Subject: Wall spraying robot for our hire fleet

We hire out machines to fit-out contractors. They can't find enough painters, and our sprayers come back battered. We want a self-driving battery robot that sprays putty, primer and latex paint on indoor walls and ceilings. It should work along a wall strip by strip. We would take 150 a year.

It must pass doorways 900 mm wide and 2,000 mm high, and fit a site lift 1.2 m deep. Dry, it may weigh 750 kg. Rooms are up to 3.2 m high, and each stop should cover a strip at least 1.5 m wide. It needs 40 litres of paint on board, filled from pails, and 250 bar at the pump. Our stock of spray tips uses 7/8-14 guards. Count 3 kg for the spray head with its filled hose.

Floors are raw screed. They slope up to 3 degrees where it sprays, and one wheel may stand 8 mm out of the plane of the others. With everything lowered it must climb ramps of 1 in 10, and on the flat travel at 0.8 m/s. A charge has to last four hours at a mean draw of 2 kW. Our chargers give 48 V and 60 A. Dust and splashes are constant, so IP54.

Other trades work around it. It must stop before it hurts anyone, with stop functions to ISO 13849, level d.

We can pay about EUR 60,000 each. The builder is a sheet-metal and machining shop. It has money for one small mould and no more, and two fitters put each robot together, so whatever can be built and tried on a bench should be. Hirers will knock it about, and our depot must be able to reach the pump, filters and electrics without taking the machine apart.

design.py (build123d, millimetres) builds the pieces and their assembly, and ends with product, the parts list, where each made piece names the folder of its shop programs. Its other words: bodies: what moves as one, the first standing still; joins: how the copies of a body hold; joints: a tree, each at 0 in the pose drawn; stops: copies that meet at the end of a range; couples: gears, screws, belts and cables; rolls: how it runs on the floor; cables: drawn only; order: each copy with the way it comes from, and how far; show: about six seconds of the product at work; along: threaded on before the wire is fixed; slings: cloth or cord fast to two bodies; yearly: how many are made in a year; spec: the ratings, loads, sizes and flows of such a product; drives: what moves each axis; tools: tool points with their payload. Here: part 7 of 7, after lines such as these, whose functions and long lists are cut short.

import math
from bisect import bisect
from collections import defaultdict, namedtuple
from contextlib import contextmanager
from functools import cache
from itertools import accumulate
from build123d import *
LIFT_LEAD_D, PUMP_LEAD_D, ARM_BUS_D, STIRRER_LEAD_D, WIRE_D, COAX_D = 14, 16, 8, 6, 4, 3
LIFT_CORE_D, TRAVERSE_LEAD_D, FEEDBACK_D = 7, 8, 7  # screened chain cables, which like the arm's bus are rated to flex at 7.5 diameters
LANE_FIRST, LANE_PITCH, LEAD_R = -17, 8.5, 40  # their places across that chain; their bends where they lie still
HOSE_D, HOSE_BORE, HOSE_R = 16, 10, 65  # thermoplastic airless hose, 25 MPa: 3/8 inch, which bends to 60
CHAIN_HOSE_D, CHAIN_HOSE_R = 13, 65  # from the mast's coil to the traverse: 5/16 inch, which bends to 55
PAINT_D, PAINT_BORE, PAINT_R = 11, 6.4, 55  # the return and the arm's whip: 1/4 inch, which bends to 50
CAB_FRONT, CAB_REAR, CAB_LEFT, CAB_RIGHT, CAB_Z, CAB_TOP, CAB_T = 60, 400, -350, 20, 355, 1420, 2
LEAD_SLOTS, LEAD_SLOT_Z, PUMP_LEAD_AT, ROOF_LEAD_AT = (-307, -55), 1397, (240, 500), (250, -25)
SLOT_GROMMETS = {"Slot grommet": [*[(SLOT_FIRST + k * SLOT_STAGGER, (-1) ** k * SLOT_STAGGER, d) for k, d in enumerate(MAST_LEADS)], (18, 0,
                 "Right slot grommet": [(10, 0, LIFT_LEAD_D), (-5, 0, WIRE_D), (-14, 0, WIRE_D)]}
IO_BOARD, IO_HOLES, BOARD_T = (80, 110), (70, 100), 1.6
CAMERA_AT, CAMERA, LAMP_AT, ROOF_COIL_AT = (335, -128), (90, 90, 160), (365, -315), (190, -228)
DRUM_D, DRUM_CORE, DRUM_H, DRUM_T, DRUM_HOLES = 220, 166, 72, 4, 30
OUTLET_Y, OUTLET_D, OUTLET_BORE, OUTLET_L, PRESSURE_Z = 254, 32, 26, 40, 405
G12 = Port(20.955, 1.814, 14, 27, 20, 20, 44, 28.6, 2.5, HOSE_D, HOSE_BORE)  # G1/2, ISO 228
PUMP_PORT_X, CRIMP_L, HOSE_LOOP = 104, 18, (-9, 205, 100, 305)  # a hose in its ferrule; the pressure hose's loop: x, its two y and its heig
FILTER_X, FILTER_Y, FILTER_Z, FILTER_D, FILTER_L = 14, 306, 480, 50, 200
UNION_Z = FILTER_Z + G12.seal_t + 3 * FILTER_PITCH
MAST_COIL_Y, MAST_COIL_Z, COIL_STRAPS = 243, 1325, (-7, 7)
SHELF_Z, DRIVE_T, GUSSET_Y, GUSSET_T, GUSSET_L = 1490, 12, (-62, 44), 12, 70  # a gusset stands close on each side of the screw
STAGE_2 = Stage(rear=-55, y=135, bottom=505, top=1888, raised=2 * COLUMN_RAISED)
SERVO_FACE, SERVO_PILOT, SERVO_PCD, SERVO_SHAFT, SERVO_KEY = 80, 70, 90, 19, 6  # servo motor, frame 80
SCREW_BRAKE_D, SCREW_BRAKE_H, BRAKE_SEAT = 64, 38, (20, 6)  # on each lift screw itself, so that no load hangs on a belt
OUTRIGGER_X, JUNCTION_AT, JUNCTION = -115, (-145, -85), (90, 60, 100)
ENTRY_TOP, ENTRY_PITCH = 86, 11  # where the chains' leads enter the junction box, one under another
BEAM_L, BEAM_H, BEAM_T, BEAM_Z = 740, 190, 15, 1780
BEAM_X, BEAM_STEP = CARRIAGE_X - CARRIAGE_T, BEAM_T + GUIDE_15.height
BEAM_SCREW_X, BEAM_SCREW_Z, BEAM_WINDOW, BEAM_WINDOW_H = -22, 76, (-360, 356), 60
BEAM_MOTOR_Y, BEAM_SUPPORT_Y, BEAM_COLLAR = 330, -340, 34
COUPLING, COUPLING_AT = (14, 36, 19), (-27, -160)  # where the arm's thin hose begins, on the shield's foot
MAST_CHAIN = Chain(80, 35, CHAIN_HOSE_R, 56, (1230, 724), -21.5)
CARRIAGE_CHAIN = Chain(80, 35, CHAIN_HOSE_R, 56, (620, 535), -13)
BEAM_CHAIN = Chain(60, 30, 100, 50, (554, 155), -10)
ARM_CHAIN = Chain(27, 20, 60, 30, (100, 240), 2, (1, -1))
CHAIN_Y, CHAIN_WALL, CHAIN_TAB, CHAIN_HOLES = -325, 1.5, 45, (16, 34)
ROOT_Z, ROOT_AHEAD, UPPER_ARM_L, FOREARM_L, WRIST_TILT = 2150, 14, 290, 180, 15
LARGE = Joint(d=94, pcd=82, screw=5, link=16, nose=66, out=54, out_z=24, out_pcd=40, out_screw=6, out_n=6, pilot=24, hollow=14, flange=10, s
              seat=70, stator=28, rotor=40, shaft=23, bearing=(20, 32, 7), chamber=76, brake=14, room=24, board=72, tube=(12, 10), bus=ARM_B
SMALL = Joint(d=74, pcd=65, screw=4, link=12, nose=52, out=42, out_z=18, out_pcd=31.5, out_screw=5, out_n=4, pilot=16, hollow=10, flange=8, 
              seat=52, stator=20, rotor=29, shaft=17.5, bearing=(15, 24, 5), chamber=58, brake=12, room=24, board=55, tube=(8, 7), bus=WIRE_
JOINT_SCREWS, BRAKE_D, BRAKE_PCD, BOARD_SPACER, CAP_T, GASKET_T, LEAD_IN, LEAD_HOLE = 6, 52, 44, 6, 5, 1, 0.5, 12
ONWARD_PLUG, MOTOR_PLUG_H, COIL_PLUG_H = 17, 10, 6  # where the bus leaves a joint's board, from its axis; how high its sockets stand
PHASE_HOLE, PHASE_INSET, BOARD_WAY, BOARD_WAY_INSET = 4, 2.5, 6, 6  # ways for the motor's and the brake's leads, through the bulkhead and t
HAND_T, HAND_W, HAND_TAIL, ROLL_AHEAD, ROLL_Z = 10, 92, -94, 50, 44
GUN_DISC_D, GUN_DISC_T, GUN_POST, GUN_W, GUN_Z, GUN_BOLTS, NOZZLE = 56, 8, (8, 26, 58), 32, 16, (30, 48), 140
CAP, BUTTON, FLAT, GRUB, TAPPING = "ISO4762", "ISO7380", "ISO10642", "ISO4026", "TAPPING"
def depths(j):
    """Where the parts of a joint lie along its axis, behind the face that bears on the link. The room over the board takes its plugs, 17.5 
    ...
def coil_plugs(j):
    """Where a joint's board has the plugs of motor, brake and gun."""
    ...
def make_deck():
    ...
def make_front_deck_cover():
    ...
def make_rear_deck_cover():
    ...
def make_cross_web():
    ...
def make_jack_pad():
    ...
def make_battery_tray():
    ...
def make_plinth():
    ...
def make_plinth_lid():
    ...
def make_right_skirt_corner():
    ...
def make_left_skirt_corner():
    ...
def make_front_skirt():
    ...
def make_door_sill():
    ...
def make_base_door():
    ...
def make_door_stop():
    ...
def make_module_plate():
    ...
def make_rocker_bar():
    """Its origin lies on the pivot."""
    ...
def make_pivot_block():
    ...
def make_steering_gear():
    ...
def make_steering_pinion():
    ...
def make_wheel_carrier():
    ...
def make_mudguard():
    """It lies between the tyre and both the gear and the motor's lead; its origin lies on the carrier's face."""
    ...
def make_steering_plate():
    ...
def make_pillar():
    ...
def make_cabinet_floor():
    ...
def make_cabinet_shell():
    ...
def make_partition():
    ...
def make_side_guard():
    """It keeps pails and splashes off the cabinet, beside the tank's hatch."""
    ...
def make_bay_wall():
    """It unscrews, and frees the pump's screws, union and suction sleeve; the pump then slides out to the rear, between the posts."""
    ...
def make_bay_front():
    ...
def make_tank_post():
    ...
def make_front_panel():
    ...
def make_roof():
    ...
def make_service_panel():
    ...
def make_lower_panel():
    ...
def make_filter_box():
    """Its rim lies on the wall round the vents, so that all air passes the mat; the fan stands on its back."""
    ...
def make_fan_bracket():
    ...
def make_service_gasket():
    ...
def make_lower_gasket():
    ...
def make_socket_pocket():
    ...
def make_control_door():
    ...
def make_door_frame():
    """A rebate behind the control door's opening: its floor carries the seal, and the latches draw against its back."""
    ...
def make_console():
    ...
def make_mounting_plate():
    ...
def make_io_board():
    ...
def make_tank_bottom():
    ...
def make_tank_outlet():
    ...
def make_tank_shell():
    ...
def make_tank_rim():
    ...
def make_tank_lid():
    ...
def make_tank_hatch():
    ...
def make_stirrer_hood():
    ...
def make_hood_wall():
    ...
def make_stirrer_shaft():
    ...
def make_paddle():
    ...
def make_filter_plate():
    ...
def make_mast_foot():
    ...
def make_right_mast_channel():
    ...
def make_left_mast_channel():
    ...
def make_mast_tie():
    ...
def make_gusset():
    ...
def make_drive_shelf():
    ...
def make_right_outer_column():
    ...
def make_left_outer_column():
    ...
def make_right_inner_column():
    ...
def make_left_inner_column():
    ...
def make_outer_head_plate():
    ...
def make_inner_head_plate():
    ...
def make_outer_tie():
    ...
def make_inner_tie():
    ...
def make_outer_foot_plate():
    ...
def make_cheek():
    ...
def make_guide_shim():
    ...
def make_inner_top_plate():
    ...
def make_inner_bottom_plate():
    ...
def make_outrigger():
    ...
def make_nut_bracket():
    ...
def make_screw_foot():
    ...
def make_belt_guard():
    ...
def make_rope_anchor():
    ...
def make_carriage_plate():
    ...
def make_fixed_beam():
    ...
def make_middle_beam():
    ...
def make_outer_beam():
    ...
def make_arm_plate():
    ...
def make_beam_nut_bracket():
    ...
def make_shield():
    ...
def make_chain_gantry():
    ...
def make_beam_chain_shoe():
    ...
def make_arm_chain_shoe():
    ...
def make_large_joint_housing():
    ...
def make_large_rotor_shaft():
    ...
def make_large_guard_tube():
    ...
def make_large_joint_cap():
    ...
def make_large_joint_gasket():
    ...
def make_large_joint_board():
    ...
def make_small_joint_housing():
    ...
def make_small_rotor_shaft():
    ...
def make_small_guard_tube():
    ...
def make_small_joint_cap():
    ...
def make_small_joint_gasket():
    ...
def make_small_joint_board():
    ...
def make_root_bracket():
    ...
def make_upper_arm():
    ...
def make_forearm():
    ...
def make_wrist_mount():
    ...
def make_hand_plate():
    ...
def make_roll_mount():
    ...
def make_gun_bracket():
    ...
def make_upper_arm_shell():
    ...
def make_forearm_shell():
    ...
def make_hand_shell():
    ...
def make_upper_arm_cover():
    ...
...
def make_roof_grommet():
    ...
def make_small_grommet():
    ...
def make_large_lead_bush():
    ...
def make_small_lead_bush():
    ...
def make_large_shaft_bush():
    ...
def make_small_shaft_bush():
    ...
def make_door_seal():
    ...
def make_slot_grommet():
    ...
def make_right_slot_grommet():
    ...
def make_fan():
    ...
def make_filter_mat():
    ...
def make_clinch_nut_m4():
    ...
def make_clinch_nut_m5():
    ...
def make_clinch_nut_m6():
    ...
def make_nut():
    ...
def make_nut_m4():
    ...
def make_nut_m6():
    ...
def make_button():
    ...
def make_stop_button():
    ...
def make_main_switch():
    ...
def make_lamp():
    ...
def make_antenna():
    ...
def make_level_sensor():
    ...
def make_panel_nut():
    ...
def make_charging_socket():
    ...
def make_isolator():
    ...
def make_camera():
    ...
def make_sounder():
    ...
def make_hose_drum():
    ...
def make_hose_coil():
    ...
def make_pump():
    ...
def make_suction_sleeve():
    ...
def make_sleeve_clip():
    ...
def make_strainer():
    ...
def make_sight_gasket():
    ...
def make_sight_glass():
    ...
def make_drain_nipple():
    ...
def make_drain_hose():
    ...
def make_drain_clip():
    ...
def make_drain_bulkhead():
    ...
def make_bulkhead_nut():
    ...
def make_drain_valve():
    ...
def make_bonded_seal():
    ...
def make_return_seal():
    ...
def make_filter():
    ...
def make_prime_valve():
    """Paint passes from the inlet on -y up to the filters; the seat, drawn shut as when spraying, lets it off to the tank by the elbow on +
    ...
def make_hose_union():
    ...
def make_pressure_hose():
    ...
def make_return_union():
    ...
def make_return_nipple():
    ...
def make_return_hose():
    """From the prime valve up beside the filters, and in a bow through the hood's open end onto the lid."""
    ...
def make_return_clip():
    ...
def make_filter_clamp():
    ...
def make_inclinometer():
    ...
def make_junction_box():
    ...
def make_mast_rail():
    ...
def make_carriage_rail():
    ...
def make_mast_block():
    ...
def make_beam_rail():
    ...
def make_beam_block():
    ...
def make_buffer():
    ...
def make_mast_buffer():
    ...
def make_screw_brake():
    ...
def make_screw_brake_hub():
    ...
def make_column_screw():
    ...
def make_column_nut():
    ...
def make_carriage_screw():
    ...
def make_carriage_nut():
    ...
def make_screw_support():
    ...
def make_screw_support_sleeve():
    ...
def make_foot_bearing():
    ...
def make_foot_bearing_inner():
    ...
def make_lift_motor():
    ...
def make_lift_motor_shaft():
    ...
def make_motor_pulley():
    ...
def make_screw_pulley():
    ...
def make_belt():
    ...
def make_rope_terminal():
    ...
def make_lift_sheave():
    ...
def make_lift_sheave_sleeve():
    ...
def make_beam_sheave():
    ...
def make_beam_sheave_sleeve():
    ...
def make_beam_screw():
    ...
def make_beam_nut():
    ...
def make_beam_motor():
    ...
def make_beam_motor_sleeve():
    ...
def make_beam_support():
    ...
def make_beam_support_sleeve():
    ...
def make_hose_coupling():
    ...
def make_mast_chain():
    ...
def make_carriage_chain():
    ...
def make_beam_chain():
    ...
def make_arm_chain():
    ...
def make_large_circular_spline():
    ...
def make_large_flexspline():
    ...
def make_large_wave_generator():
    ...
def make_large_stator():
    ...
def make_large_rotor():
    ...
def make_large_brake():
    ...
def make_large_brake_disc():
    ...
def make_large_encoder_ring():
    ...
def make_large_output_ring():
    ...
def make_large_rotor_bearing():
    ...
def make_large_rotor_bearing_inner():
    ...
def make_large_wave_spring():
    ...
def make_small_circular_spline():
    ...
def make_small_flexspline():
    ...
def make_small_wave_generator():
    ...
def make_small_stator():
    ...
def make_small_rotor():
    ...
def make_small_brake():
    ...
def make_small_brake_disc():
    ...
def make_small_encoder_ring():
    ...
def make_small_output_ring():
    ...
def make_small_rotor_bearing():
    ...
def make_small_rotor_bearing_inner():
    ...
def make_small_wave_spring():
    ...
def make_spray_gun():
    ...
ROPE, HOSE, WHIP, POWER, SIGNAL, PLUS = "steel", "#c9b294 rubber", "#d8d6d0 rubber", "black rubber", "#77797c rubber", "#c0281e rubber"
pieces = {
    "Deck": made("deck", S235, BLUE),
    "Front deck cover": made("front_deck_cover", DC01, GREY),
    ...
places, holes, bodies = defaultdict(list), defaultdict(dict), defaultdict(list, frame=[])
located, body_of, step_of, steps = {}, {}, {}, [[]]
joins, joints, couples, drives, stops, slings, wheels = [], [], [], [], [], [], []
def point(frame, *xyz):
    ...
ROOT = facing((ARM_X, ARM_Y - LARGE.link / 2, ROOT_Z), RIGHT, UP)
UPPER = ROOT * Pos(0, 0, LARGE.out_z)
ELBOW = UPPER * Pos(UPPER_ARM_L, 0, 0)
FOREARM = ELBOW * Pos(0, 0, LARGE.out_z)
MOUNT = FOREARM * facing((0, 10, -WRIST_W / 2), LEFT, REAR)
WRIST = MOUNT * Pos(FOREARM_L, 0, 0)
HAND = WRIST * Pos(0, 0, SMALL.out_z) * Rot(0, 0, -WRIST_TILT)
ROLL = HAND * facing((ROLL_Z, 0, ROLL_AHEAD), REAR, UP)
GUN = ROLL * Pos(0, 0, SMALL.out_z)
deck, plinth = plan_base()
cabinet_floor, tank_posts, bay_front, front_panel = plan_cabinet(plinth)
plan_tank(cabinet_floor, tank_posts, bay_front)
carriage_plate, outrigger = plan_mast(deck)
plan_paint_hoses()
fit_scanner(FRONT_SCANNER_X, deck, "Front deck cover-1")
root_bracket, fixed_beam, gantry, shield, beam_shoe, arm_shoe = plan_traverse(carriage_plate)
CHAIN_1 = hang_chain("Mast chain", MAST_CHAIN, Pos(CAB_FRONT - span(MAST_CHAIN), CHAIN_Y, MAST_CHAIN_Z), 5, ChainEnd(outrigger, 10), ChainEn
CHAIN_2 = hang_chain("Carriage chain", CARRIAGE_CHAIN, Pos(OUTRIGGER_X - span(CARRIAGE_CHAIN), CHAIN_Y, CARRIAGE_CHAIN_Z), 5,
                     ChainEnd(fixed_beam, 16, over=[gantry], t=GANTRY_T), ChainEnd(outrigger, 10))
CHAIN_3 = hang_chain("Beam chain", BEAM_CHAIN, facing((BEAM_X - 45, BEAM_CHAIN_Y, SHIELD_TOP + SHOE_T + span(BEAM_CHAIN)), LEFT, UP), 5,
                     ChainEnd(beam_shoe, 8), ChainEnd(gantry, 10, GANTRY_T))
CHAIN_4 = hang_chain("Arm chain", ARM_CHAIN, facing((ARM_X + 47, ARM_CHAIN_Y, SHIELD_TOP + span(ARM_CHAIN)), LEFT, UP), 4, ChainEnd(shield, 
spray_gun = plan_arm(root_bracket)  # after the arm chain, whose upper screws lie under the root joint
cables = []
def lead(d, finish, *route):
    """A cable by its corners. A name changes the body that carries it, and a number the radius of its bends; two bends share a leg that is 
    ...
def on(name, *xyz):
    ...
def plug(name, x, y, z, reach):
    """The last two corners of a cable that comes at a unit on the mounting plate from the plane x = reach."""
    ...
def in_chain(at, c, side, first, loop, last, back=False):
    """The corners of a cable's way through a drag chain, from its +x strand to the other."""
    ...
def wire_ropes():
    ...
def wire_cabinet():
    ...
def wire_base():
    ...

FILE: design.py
def wire_mast():
    z, (x, y) = LEAD_SLOT_Z - 1, JUNCTION_AT
    up, down, out = point(CHAIN_1, -MAST_CHAIN.radius, 0, 0)[0], point(CHAIN_2, CARRIAGE_CHAIN.radius, 0, 0)[0], point(CHAIN_2, -CARRIAGE_CHAIN.radius, 0, 0)[0]
    start, wall, top = point(CHAIN_1, MAST_CHAIN.radius, 0, 0)[0], y - JUNCTION[1] / 2, STAGE_2.top + DRIVE_T
    mast = lambda side: in_chain(CHAIN_1, MAST_CHAIN, side, "frame", "outer stage", "inner stage")
    carriage = lambda side: in_chain(CHAIN_2, CARRIAGE_CHAIN, side, "inner stage", "carriage", "carriage")
    beam = lambda side: in_chain(CHAIN_3, BEAM_CHAIN, side, "carriage", "middle beam", "outer beam")
    arm = lambda side: in_chain(CHAIN_4, ARM_CHAIN, side, "outer beam", "outer beam", "arm plate", back=True)
    entry = lambda k: top + ENTRY_TOP - k * ENTRY_PITCH
    sources = [plug("Servo drive-1", -4.5, -68, 119, 266), plug("Servo drive-1", 0, -59, 119, 256), plug("Servo drive-1", 4.5, -68, 119, 266), plug("Servo drive-2", 0, -66, 119, 231),
               plug("Servo drive-1", 0, -26, 119, 239), plug("Servo drive-2", 0, -26, 119, 231), plug("Stop contactor-2", -11, -20, 62, 247)]
    for k, (source, (dy, dz, d)) in enumerate(zip(sources, SLOT_GROMMETS["Slot grommet"])):
        side, slot = LANE_FIRST + k * LANE_PITCH, (LEAD_SLOTS[0] + dy, z + dz)
        lane = CHAIN_Y + side
        lead(d, POWER, LEAD_R, *source[::-1], (source[0][0], *slot), (-4 - dz, *slot), (start, lane, z - 105), *mast(side), LEAD_R, (up, lane, entry(k)), (x + 30, wall - 60, entry(k)), (x + 30, wall, entry(k)))
    lead(LIFT_LEAD_D, POWER, "inner stage", (x + 3, y, top), (x + 3, y, top - 30), (x + 28, y - 12, top - 115), (x + 28, -SERVO_FACE / 2, top - 115))
    brake_ = on("Screw brake-2", 0, -SCREW_BRAKE_D / 2, SCREW_BRAKE_H / 2)
    lead(WIRE_D, SIGNAL, "inner stage", (x - 8, y, top), (x - 8, y, top - 40), (x - 8, y - 22, top - 80), (x - 8, y - 22, brake_[2]), (brake_[0], y, brake_[2]), brake_)
    for d, side, row, rise, back in ((TRAVERSE_LEAD_D, 28, 4, 10, 30), (FEEDBACK_D, 18, 3, 19, 55)):
        behind, over = BEAM_X + 12, BEAM_Z + BEAM_H + rise
        lead(d, POWER, "inner stage", LEAD_R, (down, wall, entry(row)), (down, CHAIN_Y + side, entry(row)), *carriage(side), LEAD_R, (out, CHAIN_Y + side, over), (behind, -230, over), (behind, 260, over),
             (out + back, BEAM_MOTOR_Y, over), (out + back, BEAM_MOTOR_Y, BEAM_Z + BEAM_SCREW_Z + 30))

    def traverse(side, beam_side, radius):
        high = point(CHAIN_3, BEAM_CHAIN.radius, beam_side, 0)
        return [*carriage(side), radius, (out, CHAIN_Y + side, high[2] - 150), (high[0], CHAIN_Y + side, high[2]), *beam(beam_side), radius]

    socket = lambda at, j, r: point(at, -r, 0, depths(j).lead)
    board = lambda at, j: [2 * j.bus, *[point(at, x, 0, depths(j).end + 2 + j.bus / 2) for x in (-ONWARD_PLUG, 0)]]  # in a joint the cores lie loose, without their jacket
    (low, end, level), (x, _, foot), head = point(CHAIN_3, -BEAM_CHAIN.radius, 8, BEAM_CHAIN.lengths[0]), point(CHAIN_4, -ARM_CHAIN.radius, 7.5, 0), point(CHAIN_4, ARM_CHAIN.radius, 0, 0)[2]
    mouth = socket(ROOT, LARGE, LARGE.chamber / 2 - 4)
    lead(ARM_BUS_D, POWER, "inner stage", (down, wall, entry(2)), (down, CHAIN_Y + 8, entry(2)), *traverse(8, 8, 30), (low, end - 40, level), (x, end - 40, level), (x, -400, level), (x, -330, foot),
         *arm(7.5), 24, *[(x, mouth[1] - 28, head - drop) for drop in (0, 48)], (*mouth[:2], head - 48), mouth)
    lead(ARM_BUS_D, POWER, "arm plate", *board(ROOT, LARGE), "upper arm", 24, *[point(UPPER, *xyz) for xyz in ((0, 0, 33), (118, 0, 33), (118, 0, -35))], socket(ELBOW, LARGE, 75), socket(ELBOW, LARGE, 34))
    lead(ARM_BUS_D, POWER, "upper arm", *board(ELBOW, LARGE), "forearm", 24, point(FOREARM, 0, 0, 29), point(FOREARM, 96, 20, 29), point(MOUNT, 100, 10, -10), socket(WRIST, SMALL, 62), socket(WRIST, SMALL, 25))
    lead(SMALL.bus, POWER, "forearm", *board(WRIST, SMALL), "hand", 9, point(HAND, 0, 0, 9), socket(ROLL, SMALL, ROLL_AHEAD - 6), socket(ROLL, SMALL, 25))
    (x, y), z = coil_plugs(SMALL)[2], depths(SMALL)
    lead(SMALL.bus, POWER, "hand", 2 * SMALL.bus, *[on("Small joint housing-2", *xyz) for xyz in ((x, -y, z.board - BOARD_T - COIL_PLUG_H), (x, -y, z.end + 4), (0, 0, z.end + 4))], "gun", point(GUN, 0, 0, GUN_Z))
    for name, j, d in ((f"{size} joint housing-{k}", j, d) for size, j, d in (("Large", LARGE, 3.5), ("Small", SMALL, 2.4)) for k in (1, 2)):  # each motor's and brake's leads
        z, r, way = depths(j), j.chamber / 2 - PHASE_INSET + (PHASE_HOLE - d) / 2, BOARD_WAY_INSET - j.board / 2
        (x, y), (brake_x, brake_y), _ = coil_plugs(j)
        lead(d, POWER, body_of[name], *[on(name, *xyz) for xyz in ((0, -r, z.stator), (0, -r, z.board + 5), (-1, way, z.board + 1), (-1, way, z.end + 6), (x, -y, z.end + 6), (x, -y, z.board - BOARD_T - MOTOR_PLUG_H))])
        lead(2, POWER, body_of[name], *[on(name, *xyz) for xyz in ((8, -20, z.board + BOARD_SPACER), (2, way, z.board + 2), (2, way, z.lead), (brake_x + 8, -4, z.lead), (brake_x, -brake_y, z.lead - 4),
                                                                   (brake_x, -brake_y, z.board - BOARD_T - COIL_PLUG_H))])

    rim = DRUM_CORE / 2 + HOSE_D
    lead(HOSE_D, HOSE, on("Hose union-2", 0, 0, G12.length - CRIMP_L), (FILTER_X, FILTER_Y, MAST_COIL_Z - 76))
    lead(CHAIN_HOSE_D, HOSE, CHAIN_HOSE_R, (25, MAST_COIL_Y, MAST_COIL_Z + rim), (25, MAST_COIL_Y, 1575), (25, -50, 1575), (75, -105, 1470), (ROOF_COIL_AT[0] - 50, ROOF_COIL_AT[1] + 86, 1470))
    for angle in COIL_STRAPS:
        lead(3, POWER, *[point(located["Hose drum-2"] * Rot(0, 0, angle), 0, -rim - 1.5, z) for z in (DRUM_T, DRUM_H - DRUM_T)])
    rising, falling = (MAST_CHAIN.divider - MAST_CHAIN.width / 2 + CHAIN_WALL / 2) / 2, -22  # the hose's place across the mast chain and the carriage chain
    y, coupling = CHAIN_Y + rising, lambda along_: on("Hose coupling-1", 0, along_, COUPLING[2] - CHAIN_HOSE_D / 2)
    (low, end, level), (x, _, z) = point(CHAIN_3, -BEAM_CHAIN.radius, -19, BEAM_CHAIN.lengths[0]), coupling(0)
    lead(CHAIN_HOSE_D, WHIP, CHAIN_HOSE_R, (ROOF_COIL_AT[0] - 20, ROOF_COIL_AT[1] - rim, CAB_TOP + 44), (start, y, CAB_TOP + 44), *mast(rising), (up, y, top), (up + 58, y, top + 170),
         (down - 58, CHAIN_Y + falling, top + 170), (down, CHAIN_Y + falling, top),
         *traverse(falling, -19, CHAIN_HOSE_R), (low, end - 60, level), (x, end - 60, level + 78), (x, end + 40, level + 78), (x, end + 100, z), coupling(-COUPLING[1] / 2))  # the bow climbs as it crosses, and so stays behind the bumper's line
    x = point(CHAIN_4, 0, -6, 0)[0]
    lead(PAINT_D, WHIP, "outer beam", PAINT_R, coupling(COUPLING[1] / 2), coupling(COUPLING[1]), (x, -330, foot), *arm(-6), (x, -555, head), (x, -555, ROOT_Z + 110), "upper arm", 150, (-310, -380, 2350), (-310, -170, 2500),
         "gun", 90, point(GUN, 0, -230, 75), point(GUN, 0, -90, 62), point(GUN, 0, -40, 62))


wire_ropes()
wire_cabinet()
wire_base()
wire_mast()
if __name__ == "__main__":
    assembly = Compound(children=[
        places["Deck"][0] * make_deck(),  # Deck-1
        places["Front deck cover"][0] * make_front_deck_cover(),  # Front deck cover-1
        places["Rear deck cover"][0] * make_rear_deck_cover(),  # Rear deck cover-1
        *[at * make_cross_web() for at in places["Cross web"]],  # Cross web
        *[at * make_jack_pad() for at in places["Jack pad"]],  # Jack pad
        places["Battery tray"][0] * make_battery_tray(),  # Battery tray-1
        places["Plinth"][0] * make_plinth(),  # Plinth-1
        *[at * make_plinth_lid() for at in places["Plinth lid"]],  # Plinth lid
        *[at * make_right_skirt_corner() for at in places["Right skirt corner"]],  # Right skirt corner
        *[at * make_left_skirt_corner() for at in places["Left skirt corner"]],  # Left skirt corner
        places["Front skirt"][0] * make_front_skirt(),  # Front skirt-1
        *[at * make_door_sill() for at in places["Door sill"]],  # Door sill
        *[at * make_base_door() for at in places["Base door"]],  # Base door
        *[at * make_door_stop() for at in places["Door stop"]],  # Door stop
        *[at * make_module_plate() for at in places["Module plate"]],  # Module plate
        *[at * make_rocker_bar() for at in places["Rocker bar"]],  # Rocker bar
        places["Pivot block"][0] * make_pivot_block(),  # Pivot block-1
        *[at * make_steering_gear() for at in places["Steering gear"]],  # Steering gear
        *[at * make_steering_pinion() for at in places["Steering pinion"]],  # Steering pinion
        *[at * make_wheel_carrier() for at in places["Wheel carrier"]],  # Wheel carrier
        *[at * make_mudguard() for at in places["Mudguard"]],  # Mudguard
        *[at * make_steering_plate() for at in places["Steering plate"]],  # Steering plate
        *[at * make_pillar() for at in places["Pillar"]],  # Pillar
        places["Cabinet floor"][0] * make_cabinet_floor(),  # Cabinet floor-1
        places["Cabinet shell"][0] * make_cabinet_shell(),  # Cabinet shell-1
        places["Partition"][0] * make_partition(),  # Partition-1
        places["Side guard"][0] * make_side_guard(),  # Side guard-1
        places["Bay wall"][0] * make_bay_wall(),  # Bay wall-1
        places["Bay front"][0] * make_bay_front(),  # Bay front-1
        *[at * make_tank_post() for at in places["Tank post"]],  # Tank post
        places["Front panel"][0] * make_front_panel(),  # Front panel-1
        places["Roof"][0] * make_roof(),  # Roof-1
        places["Service panel"][0] * make_service_panel(),  # Service panel-1
        places["Lower panel"][0] * make_lower_panel(),  # Lower panel-1
        *[at * make_filter_box() for at in places["Filter box"]],  # Filter box
        places["Fan bracket"][0] * make_fan_bracket(),  # Fan bracket-1
        places["Service gasket"][0] * make_service_gasket(),  # Service gasket-1
        places["Lower gasket"][0] * make_lower_gasket(),  # Lower gasket-1
        places["Socket pocket"][0] * make_socket_pocket(),  # Socket pocket-1
        places["Control door"][0] * make_control_door(),  # Control door-1
        places["Door frame"][0] * make_door_frame(),  # Door frame-1
        places["Console"][0] * make_console(),  # Console-1
        places["Mounting plate"][0] * make_mounting_plate(),  # Mounting plate-1
        places["IO board"][0] * make_io_board(),  # IO board-1
        places["Tank bottom"][0] * make_tank_bottom(),  # Tank bottom-1
        places["Tank outlet"][0] * make_tank_outlet(),  # Tank outlet-1
        places["Tank shell"][0] * make_tank_shell(),  # Tank shell-1
        places["Tank rim"][0] * make_tank_rim(),  # Tank rim-1
        places["Tank lid"][0] * make_tank_lid(),  # Tank lid-1
        places["Tank hatch"][0] * make_tank_hatch(),  # Tank hatch-1
        places["Stirrer hood"][0] * make_stirrer_hood(),  # Stirrer hood-1
        places["Hood wall"][0] * make_hood_wall(),  # Hood wall-1
        places["Stirrer shaft"][0] * make_stirrer_shaft(),  # Stirrer shaft-1
        places["Paddle"][0] * make_paddle(),  # Paddle-1
        places["Filter plate"][0] * make_filter_plate(),  # Filter plate-1
        places["Mast foot"][0] * make_mast_foot(),  # Mast foot-1
        places["Right mast channel"][0] * make_right_mast_channel(),  # Right mast channel-1
        places["Left mast channel"][0] * make_left_mast_channel(),  # Left mast channel-1
        places["Mast tie"][0] * make_mast_tie(),  # Mast tie-1
        *[at * make_gusset() for at in places["Gusset"]],  # Gusset
        places["Drive shelf"][0] * make_drive_shelf(),  # Drive shelf-1
        places["Right outer column"][0] * make_right_outer_column(),  # Right outer column-1
        places["Left outer column"][0] * make_left_outer_column(),  # Left outer column-1
        places["Right inner column"][0] * make_right_inner_column(),  # Right inner column-1
        places["Left inner column"][0] * make_left_inner_column(),  # Left inner column-1
        places["Outer head plate"][0] * make_outer_head_plate(),  # Outer head plate-1
        places["Inner head plate"][0] * make_inner_head_plate(),  # Inner head plate-1
        places["Outer tie"][0] * make_outer_tie(),  # Outer tie-1
        places["Inner tie"][0] * make_inner_tie(),  # Inner tie-1
        places["Outer foot plate"][0] * make_outer_foot_plate(),  # Outer foot plate-1
        *[at * make_cheek() for at in places["Cheek"]],  # Cheek
        *[at * make_guide_shim() for at in places["Guide shim"]],  # Guide shim
        places["Inner top plate"][0] * make_inner_top_plate(),  # Inner top plate-1
        places["Inner bottom plate"][0] * make_inner_bottom_plate(),  # Inner bottom plate-1
        places["Outrigger"][0] * make_outrigger(),  # Outrigger-1
        *[at * make_nut_bracket() for at in places["Nut bracket"]],  # Nut bracket
        *[at * make_screw_foot() for at in places["Screw foot"]],  # Screw foot
        *[at * make_belt_guard() for at in places["Belt guard"]],  # Belt guard
        *[at * make_rope_anchor() for at in places["Rope anchor"]],  # Rope anchor
        places["Carriage plate"][0] * make_carriage_plate(),  # Carriage plate-1
        places["Fixed beam"][0] * make_fixed_beam(),  # Fixed beam-1
        places["Middle beam"][0] * make_middle_beam(),  # Middle beam-1
        places["Outer beam"][0] * make_outer_beam(),  # Outer beam-1
        places["Arm plate"][0] * make_arm_plate(),  # Arm plate-1
        places["Beam nut bracket"][0] * make_beam_nut_bracket(),  # Beam nut bracket-1
        places["Shield"][0] * make_shield(),  # Shield-1
        places["Chain gantry"][0] * make_chain_gantry(),  # Chain gantry-1
        places["Beam chain shoe"][0] * make_beam_chain_shoe(),  # Beam chain shoe-1
        places["Arm chain shoe"][0] * make_arm_chain_shoe(),  # Arm chain shoe-1
        *[at * make_large_joint_housing() for at in places["Large joint housing"]],  # Large joint housing
        *[at * make_large_rotor_shaft() for at in places["Large rotor shaft"]],  # Large rotor shaft
        *[at * make_large_guard_tube() for at in places["Large guard tube"]],  # Large guard tube
        *[at * make_large_joint_cap() for at in places["Large joint cap"]],  # Large joint cap
        *[at * make_large_joint_gasket() for at in places["Large joint gasket"]],  # Large joint gasket
        *[at * make_large_joint_board() for at in places["Large joint board"]],  # Large joint board
        *[at * make_small_joint_housing() for at in places["Small joint housing"]],  # Small joint housing
        *[at * make_small_rotor_shaft() for at in places["Small rotor shaft"]],  # Small rotor shaft
        *[at * make_small_guard_tube() for at in places["Small guard tube"]],  # Small guard tube
        *[at * make_small_joint_cap() for at in places["Small joint cap"]],  # Small joint cap
        *[at * make_small_joint_gasket() for at in places["Small joint gasket"]],  # Small joint gasket
        *[at * make_small_joint_board() for at in places["Small joint board"]],  # Small joint board
        places["Root bracket"][0] * make_root_bracket(),  # Root bracket-1
        places["Upper arm"][0] * make_upper_arm(),  # Upper arm-1
        places["Forearm"][0] * make_forearm(),  # Forearm-1
        places["Wrist mount"][0] * make_wrist_mount(),  # Wrist mount-1
        places["Hand plate"][0] * make_hand_plate(),  # Hand plate-1
        places["Roll mount"][0] * make_roll_mount(),  # Roll mount-1
        places["Gun bracket"][0] * make_gun_bracket(),  # Gun bracket-1
        places["Upper arm shell"][0] * make_upper_arm_shell(),  # Upper arm shell-1
        places["Forearm shell"][0] * make_forearm_shell(),  # Forearm shell-1
        places["Hand shell"][0] * make_hand_shell(),  # Hand shell-1
        places["Upper arm cover"][0] * make_upper_arm_cover(),  # Upper arm cover-1
        places["Forearm cover"][0] * make_forearm_cover(),  # Forearm cover-1
        places["Battery"][0] * make_battery(),  # Battery-1
        *[at * make_wheel_driver() for at in places["Wheel driver"]],  # Wheel driver
        *[at * make_sensor_hub() for at in places["Sensor hub"]],  # Sensor hub
        *[at * make_scanner() for at in places["Scanner"]],  # Scanner
        *[at * make_flank_radar() for at in places["Flank radar"]],  # Flank radar
        *[at * make_bumper() for at in places["Bumper"]],  # Bumper
        *[at * make_module_spacer() for at in places["Module spacer"]],  # Module spacer
        *[at * make_pivot_bush() for at in places["Pivot bush"]],  # Pivot bush
        *[at * make_hinge_leaf() for at in places["Hinge leaf"]],  # Hinge leaf
        *[at * make_hinge_flap() for at in places["Hinge flap"]],  # Hinge flap
        *[at * make_latch() for at in places["Latch"]],  # Latch
        *[at * make_latch_cam() for at in places["Latch cam"]],  # Latch cam
        *[at * make_latch_tongue() for at in places["Latch tongue"]],  # Latch tongue
        *[at * make_pull() for at in places["Pull"]],  # Pull
        *[at * make_slewing_ring() for at in places["Slewing ring"]],  # Slewing ring
        *[at * make_slewing_inner_ring() for at in places["Slewing inner ring"]],  # Slewing inner ring
        *[at * make_slip_ring() for at in places["Slip ring"]],  # Slip ring
        *[at * make_slip_ring_core() for at in places["Slip ring core"]],  # Slip ring core
        *[at * make_wheel_motor() for at in places["Wheel motor"]],  # Wheel motor
        *[at * make_wheel_motor_flange() for at in places["Wheel motor flange"]],  # Wheel motor flange
        *[at * make_wheel() for at in places["Wheel"]],  # Wheel
        *[at * make_steering_motor() for at in places["Steering motor"]],  # Steering motor
        *[at * make_steering_motor_shaft() for at in places["Steering motor shaft"]],  # Steering motor shaft
        places["Stirrer motor"][0] * make_stirrer_motor(),  # Stirrer motor-1
        places["Stirrer motor shaft"][0] * make_stirrer_motor_shaft(),  # Stirrer motor shaft-1
        *[at * make_home_switch() for at in places["Home switch"]],  # Home switch
        *[at * make_switch_nut() for at in places["Switch nut"]],  # Switch nut
        places["Hatch switch"][0] * make_hatch_switch(),  # Hatch switch-1
        places["Mast switch"][0] * make_mast_switch(),  # Mast switch-1
        *[at * make_hatch_switch_nut() for at in places["Hatch switch nut"]],  # Hatch switch nut
        places["Computer"][0] * make_computer(),  # Computer-1
        *[at * make_servo_drive() for at in places["Servo drive"]],  # Servo drive
        places["Pump drive"][0] * make_pump_drive(),  # Pump drive-1
        places["Converter"][0] * make_converter(),  # Converter-1
        *[at * make_contactor() for at in places["Contactor"]],  # Contactor
        *[at * make_stop_contactor() for at in places["Stop contactor"]],  # Stop contactor
        places["Main fuse"][0] * make_main_fuse(),  # Main fuse-1
        places["Branch fuse"][0] * make_branch_fuse(),  # Branch fuse-1
        places["Charge fuse"][0] * make_charge_fuse(),  # Charge fuse-1
        places["Precharge unit"][0] * make_precharge_unit(),  # Precharge unit-1
        places["Brake chopper"][0] * make_brake_chopper(),  # Brake chopper-1
        places["Top hat rail"][0] * make_top_hat_rail(),  # Top hat rail-1
        places["Safety relay"][0] * make_safety_relay(),  # Safety relay-1
        *[at * make_terminal_block() for at in places["Terminal block"]],  # Terminal block
        *[at * make_plate_spacer() for at in places["Plate spacer"]],  # Plate spacer
        *[at * make_board_spacer() for at in places["Board spacer"]],  # Board spacer
        *[at * make_conduit() for at in places["Conduit"]],  # Conduit
        places["Battery lead seal"][0] * make_battery_lead_seal(),  # Battery lead seal-1
        places["Wheel lead seal"][0] * make_wheel_lead_seal(),  # Wheel lead seal-1
        places["Hub lead seal"][0] * make_hub_lead_seal(),  # Hub lead seal-1
        places["Pump lead grommet"][0] * make_pump_lead_grommet(),  # Pump lead grommet-1
        places["Hose grommet"][0] * make_hose_grommet(),  # Hose grommet-1
        places["Roof grommet"][0] * make_roof_grommet(),  # Roof grommet-1
        places["Small grommet"][0] * make_small_grommet(),  # Small grommet-1
        *[at * make_large_lead_bush() for at in places["Large lead bush"]],  # Large lead bush
        places["Small lead bush"][0] * make_small_lead_bush(),  # Small lead bush-1
        *[at * make_large_shaft_bush() for at in places["Large shaft bush"]],  # Large shaft bush
        *[at * make_small_shaft_bush() for at in places["Small shaft bush"]],  # Small shaft bush
        places["Door seal"][0] * make_door_seal(),  # Door seal-1
        places["Slot grommet"][0] * make_slot_grommet(),  # Slot grommet-1
        places["Right slot grommet"][0] * make_right_slot_grommet(),  # Right slot grommet-1
        *[at * make_fan() for at in places["Fan"]],  # Fan
        *[at * make_filter_mat() for at in places["Filter mat"]],  # Filter mat
        *[at * make_clinch_nut_m4() for at in places["Clinch nut M4"]],  # Clinch nut M4
        *[at * make_clinch_nut_m5() for at in places["Clinch nut M5"]],  # Clinch nut M5
        *[at * make_clinch_nut_m6() for at in places["Clinch nut M6"]],  # Clinch nut M6
        *[at * make_nut() for at in places["Nut"]],  # Nut
        *[at * make_nut_m4() for at in places["Nut M4"]],  # Nut M4
        *[at * make_nut_m6() for at in places["Nut M6"]],  # Nut M6
        *[at * make_button() for at in places["Button"]],  # Button
        places["Stop button"][0] * make_stop_button(),  # Stop button-1
        places["Main switch"][0] * make_main_switch(),  # Main switch-1
        places["Lamp"][0] * make_lamp(),  # Lamp-1
        places["Antenna"][0] * make_antenna(),  # Antenna-1
        places["Level sensor"][0] * make_level_sensor(),  # Level sensor-1
        *[at * make_panel_nut() for at in places["Panel nut"]],  # Panel nut
        places["Charging socket"][0] * make_charging_socket(),  # Charging socket-1
        places["Isolator"][0] * make_isolator(),  # Isolator-1
        places["Camera"][0] * make_camera(),  # Camera-1
        places["Sounder"][0] * make_sounder(),  # Sounder-1
        *[at * make_hose_drum() for at in places["Hose drum"]],  # Hose drum
        *[at * make_hose_coil() for at in places["Hose coil"]],  # Hose coil
        places["Pump"][0] * make_pump(),  # Pump-1
        places["Suction sleeve"][0] * make_suction_sleeve(),  # Suction sleeve-1
        *[at * make_sleeve_clip() for at in places["Sleeve clip"]],  # Sleeve clip
        places["Strainer"][0] * make_strainer(),  # Strainer-1
        *[at * make_sight_glass() for at in places["Sight glass"]],  # Sight glass
        *[at * make_sight_gasket() for at in places["Sight gasket"]],  # Sight gasket
        places["Drain nipple"][0] * make_drain_nipple(),  # Drain nipple-1
        places["Drain hose"][0] * make_drain_hose(),  # Drain hose-1
        *[at * make_drain_clip() for at in places["Drain clip"]],  # Drain clip
        places["Drain bulkhead"][0] * make_drain_bulkhead(),  # Drain bulkhead-1
        places["Bulkhead nut"][0] * make_bulkhead_nut(),  # Bulkhead nut-1
        places["Drain valve"][0] * make_drain_valve(),  # Drain valve-1
        *[at * make_bonded_seal() for at in places["Bonded seal"]],  # Bonded seal

        *[at * make_return_seal() for at in places["Return seal"]],  # Return seal
        *[at * make_filter() for at in places["Filter"]],  # Filter
        places["Prime valve"][0] * make_prime_valve(),  # Prime valve-1
        *[at * make_hose_union() for at in places["Hose union"]],  # Hose union
        places["Pressure hose"][0] * make_pressure_hose(),  # Pressure hose-1
        *[at * make_return_union() for at in places["Return union"]],  # Return union
        places["Return nipple"][0] * make_return_nipple(),  # Return nipple-1
        places["Return hose"][0] * make_return_hose(),  # Return hose-1
        *[at * make_return_clip() for at in places["Return clip"]],  # Return clip
        *[at * make_filter_clamp() for at in places["Filter clamp"]],  # Filter clamp
        places["Inclinometer"][0] * make_inclinometer(),  # Inclinometer-1
        places["Junction box"][0] * make_junction_box(),  # Junction box-1
        *[at * make_mast_rail() for at in places["Mast rail"]],  # Mast rail
        *[at * make_carriage_rail() for at in places["Carriage rail"]],  # Carriage rail
        *[at * make_mast_block() for at in places["Mast block"]],  # Mast block
        *[at * make_beam_rail() for at in places["Beam rail"]],  # Beam rail
        *[at * make_beam_block() for at in places["Beam block"]],  # Beam block
        *[at * make_buffer() for at in places["Buffer"]],  # Buffer
        *[at * make_mast_buffer() for at in places["Mast buffer"]],  # Mast buffer
        *[at * make_screw_brake() for at in places["Screw brake"]],  # Screw brake
        *[at * make_screw_brake_hub() for at in places["Screw brake hub"]],  # Screw brake hub
        places["Column screw"][0] * make_column_screw(),  # Column screw-1
        places["Column nut"][0] * make_column_nut(),  # Column nut-1
        places["Carriage screw"][0] * make_carriage_screw(),  # Carriage screw-1
        places["Carriage nut"][0] * make_carriage_nut(),  # Carriage nut-1
        *[at * make_screw_support() for at in places["Screw support"]],  # Screw support
        *[at * make_screw_support_sleeve() for at in places["Screw support sleeve"]],  # Screw support sleeve
        *[at * make_foot_bearing() for at in places["Foot bearing"]],  # Foot bearing
        *[at * make_foot_bearing_inner() for at in places["Foot bearing inner"]],  # Foot bearing inner
        *[at * make_lift_motor() for at in places["Lift motor"]],  # Lift motor
        *[at * make_lift_motor_shaft() for at in places["Lift motor shaft"]],  # Lift motor shaft
        *[at * make_motor_pulley() for at in places["Motor pulley"]],  # Motor pulley
        *[at * make_screw_pulley() for at in places["Screw pulley"]],  # Screw pulley
        *[at * make_belt() for at in places["Belt"]],  # Belt
        *[at * make_rope_terminal() for at in places["Rope terminal"]],  # Rope terminal
        *[at * make_lift_sheave() for at in places["Lift sheave"]],  # Lift sheave
        *[at * make_lift_sheave_sleeve() for at in places["Lift sheave sleeve"]],  # Lift sheave sleeve
        *[at * make_beam_sheave() for at in places["Beam sheave"]],  # Beam sheave
        *[at * make_beam_sheave_sleeve() for at in places["Beam sheave sleeve"]],  # Beam sheave sleeve
        places["Beam screw"][0] * make_beam_screw(),  # Beam screw-1
        places["Beam nut"][0] * make_beam_nut(),  # Beam nut-1
        places["Beam motor"][0] * make_beam_motor(),  # Beam motor-1
        places["Beam motor sleeve"][0] * make_beam_motor_sleeve(),  # Beam motor sleeve-1
        places["Beam support"][0] * make_beam_support(),  # Beam support-1
        places["Beam support sleeve"][0] * make_beam_support_sleeve(),  # Beam support sleeve-1
        places["Hose coupling"][0] * make_hose_coupling(),  # Hose coupling-1
        places["Mast chain"][0] * make_mast_chain(),  # Mast chain-1
        places["Carriage chain"][0] * make_carriage_chain(),  # Carriage chain-1
        places["Beam chain"][0] * make_beam_chain(),  # Beam chain-1
        places["Arm chain"][0] * make_arm_chain(),  # Arm chain-1
        *[at * make_large_circular_spline() for at in places["Large circular spline"]],  # Large circular spline
        *[at * make_large_flexspline() for at in places["Large flexspline"]],  # Large flexspline
        *[at * make_large_wave_generator() for at in places["Large wave generator"]],  # Large wave generator
        *[at * make_large_stator() for at in places["Large stator"]],  # Large stator
        *[at * make_large_rotor() for at in places["Large rotor"]],  # Large rotor
        *[at * make_large_brake() for at in places["Large brake"]],  # Large brake
        *[at * make_large_brake_disc() for at in places["Large brake disc"]],  # Large brake disc
        *[at * make_large_encoder_ring() for at in places["Large encoder ring"]],  # Large encoder ring
        *[at * make_large_output_ring() for at in places["Large output ring"]],  # Large output ring
        *[at * make_large_rotor_bearing() for at in places["Large rotor bearing"]],  # Large rotor bearing
        *[at * make_large_rotor_bearing_inner() for at in places["Large rotor bearing inner"]],  # Large rotor bearing inner
        *[at * make_large_wave_spring() for at in places["Large wave spring"]],  # Large wave spring
        *[at * make_small_circular_spline() for at in places["Small circular spline"]],  # Small circular spline
        *[at * make_small_flexspline() for at in places["Small flexspline"]],  # Small flexspline
        *[at * make_small_wave_generator() for at in places["Small wave generator"]],  # Small wave generator
        *[at * make_small_stator() for at in places["Small stator"]],  # Small stator
        *[at * make_small_rotor() for at in places["Small rotor"]],  # Small rotor
        *[at * make_small_brake() for at in places["Small brake"]],  # Small brake
        *[at * make_small_brake_disc() for at in places["Small brake disc"]],  # Small brake disc
        *[at * make_small_encoder_ring() for at in places["Small encoder ring"]],  # Small encoder ring
        *[at * make_small_output_ring() for at in places["Small output ring"]],  # Small output ring
        *[at * make_small_rotor_bearing() for at in places["Small rotor bearing"]],  # Small rotor bearing
        *[at * make_small_rotor_bearing_inner() for at in places["Small rotor bearing inner"]],  # Small rotor bearing inner
        *[at * make_small_wave_spring() for at in places["Small wave spring"]],  # Small wave spring
        places["Spray gun"][0] * make_spray_gun(),  # Spray gun-1
        *[at * fastener(BUTTON, 3, 12) for at in places["Button screw M3x12"]],  # Button screw M3x12
        *[at * fastener(BUTTON, 4, 6) for at in places["Button screw M4x6"]],  # Button screw M4x6
        *[at * fastener(BUTTON, 4, 8) for at in places["Button screw M4x8"]],  # Button screw M4x8
        *[at * fastener(BUTTON, 4, 10) for at in places["Button screw M4x10"]],  # Button screw M4x10
        *[at * fastener(BUTTON, 4, 12) for at in places["Button screw M4x12"]],  # Button screw M4x12
        *[at * fastener(BUTTON, 5, 8) for at in places["Button screw M5x8"]],  # Button screw M5x8
        *[at * fastener(BUTTON, 5, 10) for at in places["Button screw M5x10"]],  # Button screw M5x10
        *[at * fastener(BUTTON, 5, 12) for at in places["Button screw M5x12"]],  # Button screw M5x12
        *[at * fastener(BUTTON, 5, 16) for at in places["Button screw M5x16"]],  # Button screw M5x16
        *[at * fastener(BUTTON, 5, 20) for at in places["Button screw M5x20"]],  # Button screw M5x20
        *[at * fastener(BUTTON, 6, 12) for at in places["Button screw M6x12"]],  # Button screw M6x12
        *[at * fastener(BUTTON, 6, 16) for at in places["Button screw M6x16"]],  # Button screw M6x16
        *[at * fastener(BUTTON, 6, 20) for at in places["Button screw M6x20"]],  # Button screw M6x20
        *[at * fastener(BUTTON, 6, 30) for at in places["Button screw M6x30"]],  # Button screw M6x30
        *[at * fastener(BUTTON, 8, 16) for at in places["Button screw M8x16"]],  # Button screw M8x16
        *[at * fastener(CAP, 3, 8) for at in places["Cap screw M3x8"]],  # Cap screw M3x8
        *[at * fastener(CAP, 3, 12) for at in places["Cap screw M3x12"]],  # Cap screw M3x12
        *[at * fastener(CAP, 3, 25) for at in places["Cap screw M3x25"]],  # Cap screw M3x25
        *[at * fastener(CAP, 3, 30) for at in places["Cap screw M3x30"]],  # Cap screw M3x30
        *[at * fastener(CAP, 4, 14) for at in places["Cap screw M4x14"]],  # Cap screw M4x14
        *[at * fastener(CAP, 4, 20) for at in places["Cap screw M4x20"]],  # Cap screw M4x20
        *[at * fastener(CAP, 4, 30) for at in places["Cap screw M4x30"]],  # Cap screw M4x30
        *[at * fastener(CAP, 4, 45) for at in places["Cap screw M4x45"]],  # Cap screw M4x45
        *[at * fastener(CAP, 5, 12) for at in places["Cap screw M5x12"]],  # Cap screw M5x12
        *[at * fastener(CAP, 5, 16) for at in places["Cap screw M5x16"]],  # Cap screw M5x16
        *[at * fastener(CAP, 5, 20) for at in places["Cap screw M5x20"]],  # Cap screw M5x20
        *[at * fastener(CAP, 5, 25) for at in places["Cap screw M5x25"]],  # Cap screw M5x25
        *[at * fastener(CAP, 5, 30) for at in places["Cap screw M5x30"]],  # Cap screw M5x30
        *[at * fastener(CAP, 5, 35) for at in places["Cap screw M5x35"]],  # Cap screw M5x35
        *[at * fastener(CAP, 5, 65) for at in places["Cap screw M5x65"]],  # Cap screw M5x65
        *[at * fastener(CAP, 6, 10) for at in places["Cap screw M6x10"]],  # Cap screw M6x10
        *[at * fastener(CAP, 6, 12) for at in places["Cap screw M6x12"]],  # Cap screw M6x12
        *[at * fastener(CAP, 6, 16) for at in places["Cap screw M6x16"]],  # Cap screw M6x16
        *[at * fastener(CAP, 6, 20) for at in places["Cap screw M6x20"]],  # Cap screw M6x20
        *[at * fastener(CAP, 6, 25) for at in places["Cap screw M6x25"]],  # Cap screw M6x25
        *[at * fastener(CAP, 6, 30) for at in places["Cap screw M6x30"]],  # Cap screw M6x30
        *[at * fastener(CAP, 6, 40) for at in places["Cap screw M6x40"]],  # Cap screw M6x40
        *[at * fastener(CAP, 6, 80) for at in places["Cap screw M6x80"]],  # Cap screw M6x80
        *[at * fastener(CAP, 8, 12) for at in places["Cap screw M8x12"]],  # Cap screw M8x12
        *[at * fastener(CAP, 8, 16) for at in places["Cap screw M8x16"]],  # Cap screw M8x16
        *[at * fastener(CAP, 8, 20) for at in places["Cap screw M8x20"]],  # Cap screw M8x20
        *[at * fastener(CAP, 8, 25) for at in places["Cap screw M8x25"]],  # Cap screw M8x25
        *[at * fastener(CAP, 8, 30) for at in places["Cap screw M8x30"]],  # Cap screw M8x30
        *[at * fastener(CAP, 8, 50) for at in places["Cap screw M8x50"]],  # Cap screw M8x50
        *[at * fastener(CAP, 10, 25) for at in places["Cap screw M10x25"]],  # Cap screw M10x25
        *[at * fastener(FLAT, 5, 16) for at in places["Countersunk screw M5x16"]],  # Countersunk screw M5x16
        *[at * fastener(FLAT, 6, 90) for at in places["Countersunk screw M6x90"]],  # Countersunk screw M6x90
        *[at * fastener(FLAT, 8, 25) for at in places["Countersunk screw M8x25"]],  # Countersunk screw M8x25
        *[at * fastener(FLAT, 8, 30) for at in places["Countersunk screw M8x30"]],  # Countersunk screw M8x30
        *[at * fastener(FLAT, 8, 80) for at in places["Countersunk screw M8x80"]],  # Countersunk screw M8x80
        *[at * dowel(4, 12) for at in places["Dowel 4x12"]],  # Dowel 4x12
        *[at * dowel(10, 22) for at in places["Dowel 10x22"]],  # Dowel 10x22
        places["Dowel 16x140"][0] * dowel(16, 140),  # Dowel 16x140-1
        places["Set screw M4x5"][0] * fastener(GRUB, 4, 5),  # Set screw M4x5-1
        *[at * fastener(GRUB, 5, 5) for at in places["Set screw M5x5"]],  # Set screw M5x5
        *[at * fastener(GRUB, 5, 8) for at in places["Set screw M5x8"]],  # Set screw M5x8
        *[at * fastener(GRUB, 6, 6) for at in places["Set screw M6x6"]],  # Set screw M6x6
        places["Set screw M8x12"][0] * fastener(GRUB, 8, 12),  # Set screw M8x12-1
        *[at * fastener(TAPPING, 3.5, 13) for at in places["Tapping screw 3.5x13"]],  # Tapping screw 3.5x13
        *[at * fastener(TAPPING, 3.5, 25) for at in places["Tapping screw 3.5x25"]],  # Tapping screw 3.5x25
    ])

product = {
    "name": "Wall spraying robot",
    "yearly": 150,
    "pieces": pieces,
    "bodies": dict(bodies),
    "joins": joins,
    "joints": joints,
    "stops": stops,
    "couples": couples,
    "drives": drives,
    "slings": slings,
    "rolls": {"along": [-1, 0, 0], "wheels": wheels},
    "tools": [{"on": spray_gun, "at": point(GUN, 0, 0, NOZZLE), "payload_kg": 3}],
    "cables": cables,
    "order": steps[0],
    "show": [
        {"move": {"roll": 250, "root": -35, "elbow": -55, "wrist": WRIST_TILT, "traverse": -140, "stirrer": 240}, "seconds": 1.4},
        {"move": {"carriage": -700, "column": -100, "stirrer": 480}, "seconds": 1.6, "steady": True},
        {"move": {"traverse": 130, "gun roll": 90}, "seconds": 1},
        {"move": {"carriage": 0, "column": 300, "stirrer": 720}, "seconds": 1.6, "steady": True},
        {"move": {"traverse": 400, "gun roll": 0, "wrist": 50}, "seconds": 1.2},
        {"move": {"root": 0, "elbow": 0, "wrist": 0, "column": 0, "traverse": 0,
                  **{f"{end} {side} steering": 90 for end in ("front", "rear") for side in ("left", "right")}}, "seconds": 1.6},
    ],
    "spec": {"grams": 600000, "volts": 48, "watts": 2000, "ip": 54, "run_hours": 4,
             "flows": [{"of": "paint", "bar": 250, "in": [PUMP_PORT_X, OUTLET_Y, PRESSURE_Z], "out": [FILTER_X, FILTER_Y, UNION_Z + 42], "bore": 9}]},
}
